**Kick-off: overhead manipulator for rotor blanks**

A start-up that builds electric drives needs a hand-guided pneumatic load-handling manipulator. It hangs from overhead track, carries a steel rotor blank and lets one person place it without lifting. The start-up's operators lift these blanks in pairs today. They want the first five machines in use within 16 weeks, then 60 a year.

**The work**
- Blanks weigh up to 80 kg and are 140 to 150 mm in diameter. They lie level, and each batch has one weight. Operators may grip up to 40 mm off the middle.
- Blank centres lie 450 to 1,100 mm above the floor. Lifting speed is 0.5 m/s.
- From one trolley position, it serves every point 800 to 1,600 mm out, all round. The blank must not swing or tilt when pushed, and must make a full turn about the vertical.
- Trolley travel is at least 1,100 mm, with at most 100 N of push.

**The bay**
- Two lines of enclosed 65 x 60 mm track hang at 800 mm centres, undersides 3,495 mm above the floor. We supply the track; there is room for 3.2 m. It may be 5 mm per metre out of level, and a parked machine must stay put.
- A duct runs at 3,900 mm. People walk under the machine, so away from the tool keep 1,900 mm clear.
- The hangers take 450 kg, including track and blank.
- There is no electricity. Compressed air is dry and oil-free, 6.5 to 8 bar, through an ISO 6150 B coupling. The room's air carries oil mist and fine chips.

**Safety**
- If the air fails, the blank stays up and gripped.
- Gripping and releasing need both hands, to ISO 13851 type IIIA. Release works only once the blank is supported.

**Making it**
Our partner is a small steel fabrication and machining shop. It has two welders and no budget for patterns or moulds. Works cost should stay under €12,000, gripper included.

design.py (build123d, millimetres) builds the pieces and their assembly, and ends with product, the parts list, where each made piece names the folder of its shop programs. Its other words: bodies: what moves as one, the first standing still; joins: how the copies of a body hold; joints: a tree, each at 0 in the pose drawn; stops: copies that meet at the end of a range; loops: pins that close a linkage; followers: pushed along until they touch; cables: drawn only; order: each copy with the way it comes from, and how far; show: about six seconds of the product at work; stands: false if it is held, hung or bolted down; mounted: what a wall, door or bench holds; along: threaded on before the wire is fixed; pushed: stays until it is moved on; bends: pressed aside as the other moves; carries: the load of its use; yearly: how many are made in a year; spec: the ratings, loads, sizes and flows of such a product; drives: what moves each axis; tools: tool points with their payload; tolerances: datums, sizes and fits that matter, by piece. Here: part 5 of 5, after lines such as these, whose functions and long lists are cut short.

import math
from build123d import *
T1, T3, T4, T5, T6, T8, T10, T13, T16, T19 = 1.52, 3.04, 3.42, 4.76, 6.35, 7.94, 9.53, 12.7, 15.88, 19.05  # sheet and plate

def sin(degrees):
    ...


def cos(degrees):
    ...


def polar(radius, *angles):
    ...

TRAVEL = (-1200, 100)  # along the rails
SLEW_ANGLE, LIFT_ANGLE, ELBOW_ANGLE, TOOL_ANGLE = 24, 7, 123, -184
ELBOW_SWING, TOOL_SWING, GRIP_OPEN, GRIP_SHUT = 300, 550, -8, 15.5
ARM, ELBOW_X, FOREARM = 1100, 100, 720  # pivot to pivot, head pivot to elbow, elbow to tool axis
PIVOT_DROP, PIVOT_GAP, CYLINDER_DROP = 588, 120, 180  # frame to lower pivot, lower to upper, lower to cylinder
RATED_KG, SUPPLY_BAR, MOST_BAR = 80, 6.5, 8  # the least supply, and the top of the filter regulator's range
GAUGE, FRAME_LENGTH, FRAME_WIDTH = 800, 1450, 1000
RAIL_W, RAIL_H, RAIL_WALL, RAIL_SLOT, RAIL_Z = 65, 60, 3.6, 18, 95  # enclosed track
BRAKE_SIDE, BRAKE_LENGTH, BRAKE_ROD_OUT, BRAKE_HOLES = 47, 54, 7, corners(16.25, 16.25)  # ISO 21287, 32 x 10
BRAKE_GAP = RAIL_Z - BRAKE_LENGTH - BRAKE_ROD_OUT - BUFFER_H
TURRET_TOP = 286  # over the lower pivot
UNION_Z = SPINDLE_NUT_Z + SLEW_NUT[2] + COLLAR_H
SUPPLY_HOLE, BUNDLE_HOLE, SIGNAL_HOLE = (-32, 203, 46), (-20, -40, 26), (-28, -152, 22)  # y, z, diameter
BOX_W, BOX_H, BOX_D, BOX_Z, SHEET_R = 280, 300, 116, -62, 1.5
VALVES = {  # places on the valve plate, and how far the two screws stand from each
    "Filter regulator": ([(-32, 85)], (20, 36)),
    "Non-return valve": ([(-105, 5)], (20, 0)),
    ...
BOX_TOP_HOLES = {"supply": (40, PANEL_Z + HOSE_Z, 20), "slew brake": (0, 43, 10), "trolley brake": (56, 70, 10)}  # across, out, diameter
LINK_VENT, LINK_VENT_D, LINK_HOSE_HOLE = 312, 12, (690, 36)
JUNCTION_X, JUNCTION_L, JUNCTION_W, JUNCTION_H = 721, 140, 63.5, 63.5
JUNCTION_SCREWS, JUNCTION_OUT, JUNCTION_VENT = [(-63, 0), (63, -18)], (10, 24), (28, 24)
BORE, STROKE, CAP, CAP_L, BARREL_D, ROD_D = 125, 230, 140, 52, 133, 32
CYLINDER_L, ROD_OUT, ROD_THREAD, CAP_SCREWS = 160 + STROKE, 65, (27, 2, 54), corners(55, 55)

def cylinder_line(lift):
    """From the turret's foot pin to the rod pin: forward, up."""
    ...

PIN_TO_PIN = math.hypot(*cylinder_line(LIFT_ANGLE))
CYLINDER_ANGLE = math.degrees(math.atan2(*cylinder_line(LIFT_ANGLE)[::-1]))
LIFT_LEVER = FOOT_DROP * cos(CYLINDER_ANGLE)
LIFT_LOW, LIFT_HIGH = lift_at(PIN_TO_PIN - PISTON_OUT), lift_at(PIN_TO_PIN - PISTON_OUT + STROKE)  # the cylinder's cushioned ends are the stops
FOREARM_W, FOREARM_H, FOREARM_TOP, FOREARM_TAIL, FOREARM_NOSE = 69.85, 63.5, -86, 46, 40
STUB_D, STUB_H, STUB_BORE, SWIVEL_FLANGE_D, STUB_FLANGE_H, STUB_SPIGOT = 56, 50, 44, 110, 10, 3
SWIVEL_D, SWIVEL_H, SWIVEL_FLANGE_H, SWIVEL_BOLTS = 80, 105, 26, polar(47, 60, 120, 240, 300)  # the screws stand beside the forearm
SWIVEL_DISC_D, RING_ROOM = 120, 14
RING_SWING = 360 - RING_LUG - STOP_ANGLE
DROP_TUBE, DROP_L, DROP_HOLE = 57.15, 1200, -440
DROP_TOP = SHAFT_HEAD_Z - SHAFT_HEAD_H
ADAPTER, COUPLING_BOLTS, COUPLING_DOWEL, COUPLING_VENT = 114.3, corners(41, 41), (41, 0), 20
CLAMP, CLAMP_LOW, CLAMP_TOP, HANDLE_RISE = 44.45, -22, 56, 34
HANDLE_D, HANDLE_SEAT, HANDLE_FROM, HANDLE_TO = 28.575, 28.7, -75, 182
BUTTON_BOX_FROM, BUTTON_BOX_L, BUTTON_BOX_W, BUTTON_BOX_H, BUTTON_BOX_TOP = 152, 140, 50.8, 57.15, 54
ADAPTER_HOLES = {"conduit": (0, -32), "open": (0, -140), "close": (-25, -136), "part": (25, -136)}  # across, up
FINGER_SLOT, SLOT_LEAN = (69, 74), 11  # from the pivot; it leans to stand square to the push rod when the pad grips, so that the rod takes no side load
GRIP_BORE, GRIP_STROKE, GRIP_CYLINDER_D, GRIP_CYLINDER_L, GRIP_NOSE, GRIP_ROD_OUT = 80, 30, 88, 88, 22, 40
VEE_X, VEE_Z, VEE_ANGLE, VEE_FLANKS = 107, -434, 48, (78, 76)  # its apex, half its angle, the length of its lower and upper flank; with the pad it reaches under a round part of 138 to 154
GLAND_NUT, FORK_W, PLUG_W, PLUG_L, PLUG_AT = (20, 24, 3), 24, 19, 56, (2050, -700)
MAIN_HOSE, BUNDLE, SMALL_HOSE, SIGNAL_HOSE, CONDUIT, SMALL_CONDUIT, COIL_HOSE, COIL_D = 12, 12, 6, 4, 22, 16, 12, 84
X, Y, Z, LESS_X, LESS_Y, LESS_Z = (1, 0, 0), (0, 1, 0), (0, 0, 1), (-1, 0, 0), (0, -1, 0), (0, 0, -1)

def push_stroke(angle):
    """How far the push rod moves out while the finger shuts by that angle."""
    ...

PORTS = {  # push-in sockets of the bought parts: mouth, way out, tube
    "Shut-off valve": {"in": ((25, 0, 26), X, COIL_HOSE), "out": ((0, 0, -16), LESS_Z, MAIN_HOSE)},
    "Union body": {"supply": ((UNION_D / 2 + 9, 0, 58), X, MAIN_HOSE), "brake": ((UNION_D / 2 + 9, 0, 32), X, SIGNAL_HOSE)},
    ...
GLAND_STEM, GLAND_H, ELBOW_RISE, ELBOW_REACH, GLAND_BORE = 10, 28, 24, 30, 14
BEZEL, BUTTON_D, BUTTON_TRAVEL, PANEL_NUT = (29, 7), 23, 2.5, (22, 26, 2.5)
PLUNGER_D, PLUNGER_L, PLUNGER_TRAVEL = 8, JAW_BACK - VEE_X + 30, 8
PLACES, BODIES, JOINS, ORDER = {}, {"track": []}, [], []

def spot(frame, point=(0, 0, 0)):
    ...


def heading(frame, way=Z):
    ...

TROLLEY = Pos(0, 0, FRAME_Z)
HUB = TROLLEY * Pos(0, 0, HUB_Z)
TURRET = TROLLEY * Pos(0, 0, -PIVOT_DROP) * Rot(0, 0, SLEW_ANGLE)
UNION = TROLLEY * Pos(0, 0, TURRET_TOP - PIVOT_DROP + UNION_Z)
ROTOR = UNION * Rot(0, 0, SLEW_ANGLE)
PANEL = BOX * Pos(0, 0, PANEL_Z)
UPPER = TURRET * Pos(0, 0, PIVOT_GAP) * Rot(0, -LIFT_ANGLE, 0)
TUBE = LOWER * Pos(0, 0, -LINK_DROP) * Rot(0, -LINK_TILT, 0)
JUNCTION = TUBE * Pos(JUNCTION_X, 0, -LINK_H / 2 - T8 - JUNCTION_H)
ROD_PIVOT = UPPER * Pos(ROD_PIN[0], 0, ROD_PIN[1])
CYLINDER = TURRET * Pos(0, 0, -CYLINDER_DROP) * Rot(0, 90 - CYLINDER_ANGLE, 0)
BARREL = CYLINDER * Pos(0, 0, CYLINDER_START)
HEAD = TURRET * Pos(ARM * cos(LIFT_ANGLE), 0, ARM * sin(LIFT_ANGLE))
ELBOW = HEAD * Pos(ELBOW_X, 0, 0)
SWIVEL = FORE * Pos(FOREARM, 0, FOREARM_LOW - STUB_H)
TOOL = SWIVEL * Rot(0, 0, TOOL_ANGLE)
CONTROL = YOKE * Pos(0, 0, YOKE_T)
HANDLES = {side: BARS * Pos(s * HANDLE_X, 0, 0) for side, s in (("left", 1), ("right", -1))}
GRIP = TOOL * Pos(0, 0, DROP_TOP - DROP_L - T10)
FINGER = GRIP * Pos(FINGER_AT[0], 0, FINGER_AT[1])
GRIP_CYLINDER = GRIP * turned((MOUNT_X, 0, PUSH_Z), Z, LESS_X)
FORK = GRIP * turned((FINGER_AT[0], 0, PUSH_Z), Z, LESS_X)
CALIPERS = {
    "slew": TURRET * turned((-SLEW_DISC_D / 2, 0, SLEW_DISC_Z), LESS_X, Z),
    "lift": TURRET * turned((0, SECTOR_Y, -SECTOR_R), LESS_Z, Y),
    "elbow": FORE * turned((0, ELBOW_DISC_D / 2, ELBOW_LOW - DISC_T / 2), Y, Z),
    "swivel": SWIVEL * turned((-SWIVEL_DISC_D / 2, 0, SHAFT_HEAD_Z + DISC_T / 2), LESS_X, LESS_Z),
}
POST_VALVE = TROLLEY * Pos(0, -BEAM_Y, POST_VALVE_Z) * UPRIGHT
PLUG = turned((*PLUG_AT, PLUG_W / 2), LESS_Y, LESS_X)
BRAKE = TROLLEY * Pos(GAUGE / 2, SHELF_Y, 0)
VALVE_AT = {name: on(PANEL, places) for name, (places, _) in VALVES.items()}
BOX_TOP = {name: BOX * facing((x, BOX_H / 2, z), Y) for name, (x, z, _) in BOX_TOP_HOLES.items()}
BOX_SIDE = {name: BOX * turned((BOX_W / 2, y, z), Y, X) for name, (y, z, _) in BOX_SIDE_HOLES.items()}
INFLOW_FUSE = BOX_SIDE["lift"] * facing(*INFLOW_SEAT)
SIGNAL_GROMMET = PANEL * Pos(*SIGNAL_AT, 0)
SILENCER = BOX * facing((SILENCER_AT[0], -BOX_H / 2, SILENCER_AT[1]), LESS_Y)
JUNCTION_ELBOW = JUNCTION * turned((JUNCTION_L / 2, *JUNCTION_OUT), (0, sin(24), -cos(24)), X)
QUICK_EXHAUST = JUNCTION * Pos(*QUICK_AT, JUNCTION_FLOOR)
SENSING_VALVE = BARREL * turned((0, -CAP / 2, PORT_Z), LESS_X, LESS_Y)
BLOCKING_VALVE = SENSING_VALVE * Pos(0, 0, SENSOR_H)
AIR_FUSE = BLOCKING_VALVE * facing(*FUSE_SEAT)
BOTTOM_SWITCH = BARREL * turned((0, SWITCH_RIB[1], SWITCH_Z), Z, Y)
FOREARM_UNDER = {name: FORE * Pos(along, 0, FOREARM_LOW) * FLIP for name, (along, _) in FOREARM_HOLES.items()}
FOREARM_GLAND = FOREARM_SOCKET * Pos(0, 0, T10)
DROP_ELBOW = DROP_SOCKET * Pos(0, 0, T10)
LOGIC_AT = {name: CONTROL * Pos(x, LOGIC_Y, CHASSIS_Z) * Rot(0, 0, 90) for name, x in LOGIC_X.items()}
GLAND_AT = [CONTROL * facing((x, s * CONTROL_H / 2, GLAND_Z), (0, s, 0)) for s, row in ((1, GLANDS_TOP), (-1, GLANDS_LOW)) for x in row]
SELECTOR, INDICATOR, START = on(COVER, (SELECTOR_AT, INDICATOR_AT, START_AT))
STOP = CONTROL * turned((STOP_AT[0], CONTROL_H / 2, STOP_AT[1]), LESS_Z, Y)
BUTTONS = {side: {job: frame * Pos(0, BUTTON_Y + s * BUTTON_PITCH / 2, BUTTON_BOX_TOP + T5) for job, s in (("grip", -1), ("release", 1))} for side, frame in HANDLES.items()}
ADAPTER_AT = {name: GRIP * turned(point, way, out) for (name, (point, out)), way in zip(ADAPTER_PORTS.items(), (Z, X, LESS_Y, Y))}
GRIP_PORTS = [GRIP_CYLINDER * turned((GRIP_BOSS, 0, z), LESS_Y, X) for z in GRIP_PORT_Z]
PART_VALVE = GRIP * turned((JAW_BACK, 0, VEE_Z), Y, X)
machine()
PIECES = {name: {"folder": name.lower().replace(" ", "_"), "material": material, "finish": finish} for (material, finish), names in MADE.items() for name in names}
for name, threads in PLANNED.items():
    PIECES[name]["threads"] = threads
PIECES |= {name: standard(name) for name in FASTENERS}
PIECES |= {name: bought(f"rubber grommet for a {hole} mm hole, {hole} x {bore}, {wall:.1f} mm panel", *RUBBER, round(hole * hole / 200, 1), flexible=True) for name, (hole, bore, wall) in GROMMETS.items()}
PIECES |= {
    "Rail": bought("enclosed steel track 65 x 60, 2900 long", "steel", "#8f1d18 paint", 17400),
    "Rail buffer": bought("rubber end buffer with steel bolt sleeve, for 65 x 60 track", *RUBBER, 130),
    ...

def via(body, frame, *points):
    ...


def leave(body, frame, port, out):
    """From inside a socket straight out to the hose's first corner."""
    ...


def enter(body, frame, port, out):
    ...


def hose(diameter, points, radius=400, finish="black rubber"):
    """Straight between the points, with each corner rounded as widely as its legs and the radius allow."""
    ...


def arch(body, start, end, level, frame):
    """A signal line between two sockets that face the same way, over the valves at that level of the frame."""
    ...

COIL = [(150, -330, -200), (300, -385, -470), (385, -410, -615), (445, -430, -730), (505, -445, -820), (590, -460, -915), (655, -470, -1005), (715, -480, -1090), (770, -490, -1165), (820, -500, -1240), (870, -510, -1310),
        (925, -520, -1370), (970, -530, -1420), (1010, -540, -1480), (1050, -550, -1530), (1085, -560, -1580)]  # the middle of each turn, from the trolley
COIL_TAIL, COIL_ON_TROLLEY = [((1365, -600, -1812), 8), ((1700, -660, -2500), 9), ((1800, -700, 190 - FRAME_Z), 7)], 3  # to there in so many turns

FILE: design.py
def coiled_hose():
    middles = [Vector(spot(TROLLEY, point)) for point in COIL]
    for end, turns in COIL_TAIL:
        middles += [middles[-1] + (Vector(spot(TROLLEY, end)) - middles[-1]) * (k / turns) for k in range(1, turns + 1)]
    points = leave("trolley", POST_VALVE, PORTS["Shut-off valve"]["in"], 70) + via("trolley", TROLLEY, (105, -250, 10), (45, -270, -100), (170, -300, -130))
    for k, (start, end) in enumerate(zip(middles, middles[1:])):
        across = (end - start).cross(Vector(Y)).normalized()
        for step in range(6):
            ring = across * cos(60 * step + 180) + Vector(Y) * sin(60 * step + 180)
            points.append(("trolley" if k < COIL_ON_TROLLEY else "track", start + (end - start) * (step / 6) + ring * (COIL_D / 2 / cos(30))))
    return hose(COIL_HOSE, points[:5] + points[7:] + enter("track", PLUG, ((0, 0, PLUG_L), Z), 150))


def valve(name, port, copy=0):
    return VALVE_AT[name][copy], PORTS[name][port]


def hole(frame, out, depth, body):
    """Through a grommet, from outside in."""
    return via(body, frame, (0, 0, out), (0, 0, -depth))


def box_hoses():
    spindle_foot, ports = SUPPLY_HOLE[1], PORTS["Union rotor"]
    over_spindle, over_box = TURRET_TOP + UNION_Z + ports["supply"][0][2] - spindle_foot, spindle_foot - BOX_Z - BOX_H / 2
    filter_in = VALVES["Filter regulator"][0][0]
    signals = [(valve("Reservoir", 0), valve("Precision regulator", "in")), (valve("Reservoir", 1), valve("Precision regulator", "in", 1)), (valve("Reservoir", 2), valve("Minimum pressure valve", "in")),
               (valve("Minimum pressure valve", "out"), valve("Tube connector", "supply")), (valve("Precision regulator", "out"), valve("Selector valve", "empty")), (valve("Precision regulator", "out", 1), valve("Selector valve", "loaded")),
               (valve("Selector valve", "out"), valve("Relay", "pilot")), (valve("Tube connector", "set"), valve("Selector valve", "set")), (valve("Tube connector", "reset"), valve("Selector valve", "reset")),
               (valve("Tube connector", "run"), valve("Brake manifold", "in")), (valve("Tube connector", "unload"), valve("Set-down valve", "pilot"))]
    t = "turret"
    return [
        hose(MAIN_HOSE, leave("trolley", POST_VALVE, PORTS["Shut-off valve"]["out"], 45) + via("trolley", TROLLEY, (130, -95, 118), (260, -40, 50)) + enter("trolley", UNION, PORTS["Union body"]["supply"], 190), finish="white rubber"),
        hose(SIGNAL_HOSE, leave("trolley", UNION, PORTS["Union body"]["brake"], 50) + via("trolley", TROLLEY, (150, -110, -48), (280, -110, -30), (GAUGE / 2, -110, -30)) + enter("trolley", BRAKE, PORTS["Brake cylinder"]["in"], 52.5), 30),
        hose(MAIN_HOSE, leave(t, ROTOR, ports["supply"], over_spindle) + via(t, BOX_TOP["supply"], (0, 0, over_box)) + enter(t, *valve("Filter regulator", "in"), BOX_TOP_HOLES["supply"][0] - filter_in[0] - 35), 42),
        hose(SIGNAL_HOSE, leave(t, ROTOR, ports["brake"], over_spindle - 13) + hole(BOX_TOP["trolley brake"], over_box + 13, 20, t) + enter(t, *valve("Brake manifold", "trolley"), 26), 24, "blue rubber"),
        hose(SIGNAL_HOSE, leave(t, CALIPERS["slew"], PORTS["Caliper"]["end"], 20) + hole(BOX_TOP["slew brake"], 20, 24, t) + via(t, PANEL, (22, 116, 76)) + enter(t, *valve("Brake manifold", "slew"), 38), 16, "blue rubber"),
        hose(MAIN_HOSE, leave(t, *valve("Filter regulator", "out"), 38) + enter(t, *valve("Non-return valve", "in"), 45), 38),
        hose(MAIN_HOSE, leave(t, *valve("Non-return valve", "out"), 10) + enter(t, *valve("Reservoir", "in"), 10)),
        hose(MAIN_HOSE, leave(t, *valve("Reservoir", "out"), 69) + enter(t, *valve("Relay", "in"), 38), 38),
        hose(MAIN_HOSE, leave(t, *valve("Relay", "out"), 4) + enter(t, *valve("Set-down valve", "in"), 4)),
        hose(MAIN_HOSE, leave(t, *valve("Set-down valve", "out"), 8) + enter(t, BOX_SIDE["lift"], PORTS["Bulkhead elbow"]["in"], 8)),
        hose(SMALL_HOSE, leave(t, *valve("Relay", "vent"), 4) + enter(t, BOX_SIDE["vent"], PORTS["Vent valve"]["in"], 4), finish="blue rubber"),
        hose(10, leave(t, *valve("Relay", "exhaust"), 17) + enter(t, SILENCER, PORTS["Silencer"]["in"], 17)),
        *[arch(t, start, end, 92 + 4 * (k % 4), PANEL) for k, (start, end) in enumerate(signals)],
        hose(MAIN_HOSE, leave(t, INFLOW_FUSE, PORTS["Air fuse"]["in"], 40) + via(t, TURRET, (-60, -142, 195), (70, -126, 195), (160, -118, 50)) + enter("barrel", AIR_FUSE, PORTS["Air fuse"]["in"], 40)),
    ]


def turret_hoses():
    """Four signal lines leave the box through its back, and pass over the foot pin."""
    t, b, switch, sensor = "turret", "barrel", PORTS["Bottom switch"], PORTS["Sensing valve"]
    lines = [
        (valve("Brake manifold", "lift"), enter(t, CALIPERS["lift"], PORTS["Caliper"]["side"], 27)),
        (valve("Brake manifold", "pilot"), via(t, TURRET, (40, -40, -148)) + via(b, BARREL, (-6, -54, -52)) + enter(b, BLOCKING_VALVE, PORTS["Blocking valve"]["pilot"], 36)),
        (valve("Set-down valve", "branch"), via(t, TURRET, (36, -34, -156)) + via(b, BARREL, (22, -48, -52)) + enter(b, SENSING_VALVE, sensor["in"], 38)),
        (valve("Tube connector", "permit"), via(t, TURRET, (-46, 32, -152), (40, 36, -150)) + via(b, BARREL, (-20, 48, -52), (-36, 88, -30)) + enter(b, BOTTOM_SWITCH, switch["out"], 19)),
    ]
    hoses = [hose(SIGNAL_HOSE, leave(b, SENSING_VALVE, sensor["out"], 30) + enter(b, BOTTOM_SWITCH, switch["in"], 62), 16)]
    for k, (((place, port), beyond), (x, y)) in enumerate(zip(lines, polar(3.2, 135, 45, 315, 225))):
        high = 90 + 4 * k
        hoses.append(hose(SIGNAL_HOSE, leave(t, place, port, high - port[0][2]) + via(t, SIGNAL_GROMMET, (x, y, high), (x, y, -36)) + beyond, 16))
    return hoses


CONDUIT_MOUTH = ((ELBOW_REACH, 0, ELBOW_RISE), X)
GLAND_MOUTH = ((0, 0, GLAND_H), Z)


def arm_hoses():
    link, fore = "lower link", "forearm"
    inside = FOREARM_H / 2 + 5
    return [
        hose(BUNDLE, leave("turret", *valve("Tube connector", "bundle"), 30) + via("turret", TURRET, (0, -18, -48)) + via(link, TUBE, (90, -10, -8), (LINK_HOSE_HOLE[0] - 20, 0, 0))
             + via(link, JUNCTION, (LINK_HOSE_HOLE[0] - JUNCTION_X + 20, *JUNCTION_OUT)) + via(link, JUNCTION_ELBOW, (0, 0, ELBOW_RISE - 8)), 40),
        *[hose(SIGNAL_HOSE, leave(link, QUICK_EXHAUST, PORTS["Quick exhaust valve"][port], 16) + via(link, JUNCTION, end), 13, "blue rubber") for port, end in (("out", (-44, 2, 58)), ("in", (36, 8, 30)))],
        hose(CONDUIT, leave(link, JUNCTION_ELBOW, CONDUIT_MOUTH, 70) + via(link, TURRET, (905, 120, -230)) + via(fore, TURRET, (1315, 350, -210)) + enter(fore, FOREARM_GLAND, GLAND_MOUTH, 50)),  # the loop bows sideways, with length for the straight elbow at the bottom of the lift
        hose(BUNDLE, hole(FOREARM_UNDER["conduit"], GLAND_H, inside, fore) + via(fore, SWIVEL, (0, 0, STUB_H + inside), (0, 0, STUB_H - 10))
             + via("tool", TOOL, (0, 0, DROP_TOP - 200), (12, 0, DROP_TOP + DROP_HOLE + 90), (12, 0, DROP_TOP + DROP_HOLE)) + via("tool", DROP_ELBOW, (0, 0, ELBOW_RISE - 8)), 37),
        hose(SIGNAL_HOSE, leave(fore, CALIPERS["elbow"], PORTS["Caliper"]["end"], 42) + hole(FOREARM_UNDER["elbow brake"], 34, 24, fore) + via(fore, FOREARM_UNDER["conduit"], (4, 8, -24)), 18, "blue rubber"),
        hose(SIGNAL_HOSE, leave(fore, CALIPERS["swivel"], PORTS["Caliper"]["end"], 22) + hole(FOREARM_UNDER["swivel brake"], 22, 30, fore) + via(fore, SWIVEL, (-50, -8, STUB_H + 34)), 18, "blue rubber"),
    ]


def handle_hoses():
    t, panel = "tool", PORTS["Panel valve"]
    top, left, middle, right = GLAND_AT
    hoses = [
        hose(CONDUIT, leave(t, DROP_ELBOW, CONDUIT_MOUTH, 30) + via(t, TOOL, (-100, -20, -720), (-100, -36, -800), (30, -105, -890), (150, -20, -890), (60, 100, -850), (-105, 70, -850)) + enter(t, top, GLAND_MOUTH, 100)),
        hose(SMALL_CONDUIT, leave(t, middle, GLAND_MOUTH, 40) + enter(t, ADAPTER_AT["conduit"], CONDUIT_MOUTH, 40)),
    ]
    loops = {"left": (left, 60, [(-190, -150, -1300), (-270, -80, -1270), (-222, -10, -1150), (-205, 45, -1020)]), "right": (right, 95, [(245, -25, -1290), (305, 25, -1160), (275, 60, -1030)])}
    for side, (gland, out, points) in loops.items():
        arm = HANDLES[side]
        hoses.append(hose(SMALL_CONDUIT, leave(t, gland, GLAND_MOUTH, out) + via(t, TOOL, *points) + via(t, arm, (0, HANDLE_FROM - 62, HANDLE_RISE), (0, HANDLE_FROM + 10, HANDLE_RISE))))
        for drop, seat in zip((13, 20), BUTTONS[side].values()):
            for port in panel.values():
                x, lane = port[0][0], HANDLE_RISE + 16.5 - drop
                hoses.append(hose(SIGNAL_HOSE, leave(t, seat, port, drop) + via(t, arm, (x, HANDLE_TO + 12, BUTTON_BOX_TOP + T5 - 26 - drop + 8 * (drop > 15)), (x, HANDLE_TO - 4, lane), (0.6 * x, HANDLE_FROM + 20, lane)), 14, "blue rubber"))
    return hoses


def control_hoses():
    t, panel = "tool", PORTS["Panel valve"]
    top, left, middle, right = GLAND_AT
    lanes = [polar(4, *range(0, 360, 60)) for _ in GLAND_AT]

    def gland(place):
        x, y = lanes[GLAND_AT.index(place)].pop()
        return via(t, place, (x, y, 12), (x, y, -24))

    def logic(name, port, out=22):
        return leave(t, LOGIC_AT[name], PORTS[name][port], out)

    def switch(place, port, out=18):
        return leave(t, place, panel[port], out)

    def on_cover(place, port, x):
        """With a loop that lets the cover be laid aside."""
        return switch(place, port, 14) + via(t, CONTROL, (x, -12, 74), (x, -46, 74))

    lines = [
        (gland(top), logic("Impulse valve", "in")), (logic("Impulse valve", "branch"), switch(STOP, "in")), (switch(STOP, "out"), logic("Run valve", "in")),  # supply
        (logic("Run valve", "branch"), on_cover(START, "in", 40)), (on_cover(START, "out", 46), logic("Shuttle valve", "start")), (logic("Shuttle valve", "out"), logic("Run valve", "pilot")),  # start
        (logic("Run valve", "out"), logic("Manifold", "in")), (logic("Manifold", "hold"), logic("Shuttle valve", "hold")), (logic("Manifold", "run"), gland(top)),  # run
        *[line for side, place in (("left", left), ("right", right)) for job in ("grip", "release")  # to each button and back
          for line in ((logic("Manifold", f"{side} {job}"), gland(place)), (gland(place), logic(f"{job.title()} block", side)))],
        (logic("Grip block", "out"), logic("Impulse valve", "grip")),
        (logic("Release block", "out"), gland(top)), (gland(top), logic("Release timer", "in")), (logic("Release timer", "out"), logic("Impulse valve", "release")),  # unload, permit
        (logic("Impulse valve", "close"), gland(middle)), (logic("Impulse valve", "open"), gland(middle)), (logic("Impulse valve", "reset"), gland(top)),  # to the grip cylinder, reset
        (gland(middle), logic("Grip timer", "in")), (logic("Grip timer", "out"), on_cover(INDICATOR, "in", 52)), (switch(INDICATOR, "out"), switch(SELECTOR, "in")), (on_cover(SELECTOR, "out", 90), gland(top)),  # set
    ]
    return [hose(SIGNAL_HOSE, start + end[::-1], 13, "blue rubber") for start, end in lines]


def gripper_hoses():
    t, elbow, banjo, part = "tool", PORTS["Push-in elbow"], PORTS["Banjo"], PORTS["Part valve"]
    hoses = []
    for name, (across, y) in {"open": (0, 0), "close": (-4, -25), "part": (4, 25)}.items():
        z = ADAPTER_HOLES["conduit"][1] - 0.8 * abs(across) + 3
        hoses.append(hose(SIGNAL_HOSE, via(t, GRIP, (across, -ADAPTER / 2 - ELBOW_RISE + 4, z), (across, y, z)) + enter(t, ADAPTER_AT[name], elbow["in"], ADAPTER / 2 - 6), 20, "blue rubber"))
    return hoses + [
        hose(SIGNAL_HOSE, leave(t, ADAPTER_AT["open"], elbow["out"], 50) + enter(t, GRIP_PORTS[0], banjo["side"], 50), 40),
        hose(SIGNAL_HOSE, leave(t, ADAPTER_AT["close"], banjo["side"], 45) + enter(t, GRIP_PORTS[1], banjo["side"], 70), 40),
        hose(SIGNAL_HOSE, leave(t, GRIP_PORTS[0], banjo["top"], 20) + enter(t, GRIP_PORTS[1], banjo["top"], 20)),
        hose(SIGNAL_HOSE, leave(t, ADAPTER_AT["close"], banjo["top"], 22) + via(t, GRIP, (135, -58, -190), (170, -62, -260), (198, -20, -350)) + enter(t, PART_VALVE, part["in"], 38), 60),
        hose(SIGNAL_HOSE, leave(t, ADAPTER_AT["part"], elbow["out"], 25) + via(t, GRIP, (170, 62, -260), (198, 20, -350)) + enter(t, PART_VALVE, part["out"], 38), 60),
    ]


CABLES = [coiled_hose(), *box_hoses(), *turret_hoses(), *arm_hoses(), *handle_hoses(), *control_hoses(), *gripper_hoses()]

PISTON_FORCE = math.pi / 4 * BORE**2 / 10  # newtons a bar
GRIP_FORCE = math.pi / 4 * GRIP_BORE**2 / 10
RISE, FALL = LIFT_HIGH - LIFT_ANGLE, LIFT_LOW - LIFT_ANGLE
ELBOW_RANGE = [-ELBOW_SWING / 2 - ELBOW_ANGLE, ELBOW_SWING / 2 - ELBOW_ANGLE]
TOOL_RANGE = [-TOOL_SWING / 2 - TOOL_ANGLE - 180, TOOL_SWING / 2 - TOOL_ANGLE - 180]
ACROSS_ARM = heading(TURRET, LESS_Y)


def joint(name, kind, fixed, moving, frame, axis, span=None, **more):
    return {"name": name, "type": kind, "on": fixed, "moves": moving, "at": spot(frame), "axis": list(axis), **({"range": list(span)} if span else {}), **more}


def swing(lift):
    """How far the cylinder has turned, and its rod come out, from the pose."""
    forward, up = cylinder_line(lift)
    return math.degrees(math.atan2(up, forward)) - CYLINDER_ANGLE, math.hypot(forward, up) - PIN_TO_PIN


product = {
    "name": "Pneumatic load balancer, compact rigid arm, 80 kg, on a two-rail trolley",
    "yearly": 60,
    "pieces": PIECES,
    "bodies": BODIES,
    "joins": JOINS,
    "joints": [
        joint("travel", "slide", "track", "trolley", TROLLEY * Pos(0, 0, RAIL_Z), Y, TRAVEL),
        joint("trolley brake", "slide", "trolley", "trolley brake", BRAKE * Pos(0, 0, BRAKE_LENGTH), Z, (0, BRAKE_GAP)),
        joint("slew", "hinge", "trolley", "turret", HUB, Z),
        joint("lift", "hinge", "turret", "upper link", UPPER, ACROSS_ARM, (FALL, RISE)),
        joint("lower link", "hinge", "turret", "lower link", TURRET, ACROSS_ARM, (FALL, RISE)),
        joint("head", "hinge", "upper link", "head", HEAD * Pos(0, 0, PIVOT_GAP), ACROSS_ARM, (-RISE, -FALL)),
        joint("cylinder", "hinge", "turret", "barrel", CYLINDER, ACROSS_ARM, (swing(LIFT_LOW)[0], swing(LIFT_HIGH)[0])),  # on ball eyes, which also let it roll a little
        joint("piston", "slide", "barrel", "piston", BARREL * Pos(0, 0, CYLINDER_L), heading(CYLINDER), (swing(LIFT_LOW)[1], swing(LIFT_HIGH)[1])),
        joint("elbow", "hinge", "head", "forearm", ELBOW, Z, ELBOW_RANGE),
        joint("tool", "hinge", "forearm", "tool", SWIVEL, Z, TOOL_RANGE),
        joint("stop ring", "hinge", "forearm", "stop ring", SWIVEL * Pos(0, 0, -SWIVEL_H - RING_ROOM / 2), Z, (-RING_SWING / 2, RING_SWING / 2)),
        joint("grip", "hinge", "tool", "finger", FINGER, heading(GRIP, LESS_Y), (GRIP_OPEN, GRIP_SHUT)),
        joint("grip rod", "slide", "tool", "grip rod", GRIP_CYLINDER, heading(GRIP_CYLINDER), [push_stroke(angle) for angle in (GRIP_OPEN, GRIP_SHUT)]),
        joint("part plunger", "slide", "tool", "plunger", PART_VALVE * Pos(0, 0, 20 - PLUNGER_L), heading(PART_VALVE), (0, PLUNGER_TRAVEL), holds_by="load"),  # the valve's own spring returns it, as it does each button
        joint("balance selector", "hinge", "tool", "balance selector", SELECTOR * Pos(0, 0, BEZEL[1] / 2), heading(SELECTOR), (-90, 0), holds_by=["Selector-1", "Selector knob-1"]),
        joint("stop button", "slide", "tool", "stop button", STOP * Pos(0, 0, BEZEL[1]), heading(STOP, LESS_Z), (0, BUTTON_TRAVEL), holds_by=["Stop valve-1", "Stop button-1"]),
        joint("start button", "slide", "tool", "start button", START * Pos(0, 0, BEZEL[1]), heading(START, LESS_Z), (0, BUTTON_TRAVEL), holds_by="hand"),
        *[joint(f"{side} {job} button", "slide", "tool", f"{side} {job} button", seat * Pos(0, 0, BEZEL[1]), heading(seat, LESS_Z), (0, BUTTON_TRAVEL), holds_by="hand") for side, seats in BUTTONS.items() for job, seat in seats.items()],
    ],
    "loops": [
        {"between": ["lower link", "head"], "at": spot(HEAD), "axis": ACROSS_ARM},
        {"between": ["piston", "upper link"], "at": spot(ROD_PIVOT), "axis": ACROSS_ARM},
        {"between": ["finger", "grip rod"], "type": "slot", "at": spot(FORK), "axis": heading(GRIP, LESS_Y), "along": heading(GRIP, (sin(SLOT_LEAN), 0, cos(SLOT_LEAN)))},
    ],
    "followers": [{"joint": "stop ring", "between": ["Stop ring-1", "Stop peg-1"], "pushed": True}],
    "bends": [[f"Rubber buffer-{k}", "Forearm tube-1"] for k in (2, 3)],
    "stops": [
        {"joint": "travel", "at": TRAVEL[0], "between": ["Carriage-1", "Rail buffer-2"]},
        {"joint": "travel", "at": TRAVEL[1], "between": ["Carriage-2", "Rail buffer-4"]},
        {"joint": "trolley brake", "at": BRAKE_GAP, "between": ["Rubber buffer-1", "Rail-2"]},
        *[{"joint": "lift", "at": end, "between": ["Cylinder rod-1", "Cylinder barrel-1"]} for end in (FALL, RISE)],
        *[{"joint": "elbow", "at": end, "between": ["Forearm tube-1", f"Rubber buffer-{k}"]} for k, end in enumerate(ELBOW_RANGE, 2)],
        *[{"joint": "tool", "at": end, "between": ["Stop ring-1", "Swivel stop-1"]} for end in TOOL_RANGE],
    ],
    "drives": [  # the hand drives travel, slew, elbow and tool
        {"joint": "lift", "by": ["Cylinder barrel-1", "Cylinder rod-1"], "rated": round(PISTON_FORCE * SUPPLY_BAR * LIFT_LEVER / 1000), "peak": round(PISTON_FORCE * MOST_BAR * LIFT_LEVER / 1000), "speed": round(math.degrees(500 / ARM)), "brake": True},
        {"joint": "grip rod", "by": ["Grip cylinder-1", "Grip piston-1"], "rated": round(GRIP_FORCE * SUPPLY_BAR), "peak": round(GRIP_FORCE * MOST_BAR), "speed": 35},
        {"joint": "trolley brake", "by": ["Brake cylinder-1", "Brake rod-1"], "rated": 250, "peak": 250, "speed": 50},  # its spring gives the force and air takes it off
    ],
    "tools": [{"on": "Fixed jaw-1", "at": spot(GRIP, (0, 0, VEE_Z)), "payload_kg": RATED_KG}],
    "cables": CABLES,
    "order": ORDER,

    "show": [
        {"move": {"elbow": -100, "tool": 80, "grip": GRIP_OPEN}, "seconds": 1.2},
        {"move": {"lift": FALL + 4, "travel": -300}, "seconds": 1.2},
        {"move": {"grip": GRIP_SHUT - 4}, "seconds": 0.4},
        {"move": {"lift": RISE - 3}, "seconds": 1.2},
        {"move": {"slew": 110, "elbow": -180, "tool": -200, "travel": -700}, "seconds": 1.6},
        {"move": {"lift": -15}, "seconds": 0.8},
        {"move": {"grip": GRIP_OPEN}, "seconds": 0.4},
    ],
    "carries": [{"on": ["Fixed jaw-1"], "newtons": round(RATED_KG * 9.81)}],
    "tolerances": {"together": [["Gripper plate", "Fixed jaw"]]},
    "stands": False,
    "mounted": ["Rail-1", "Rail-2"],  # the building's hangers are left out
    "spec": {"grams": 261000},
}
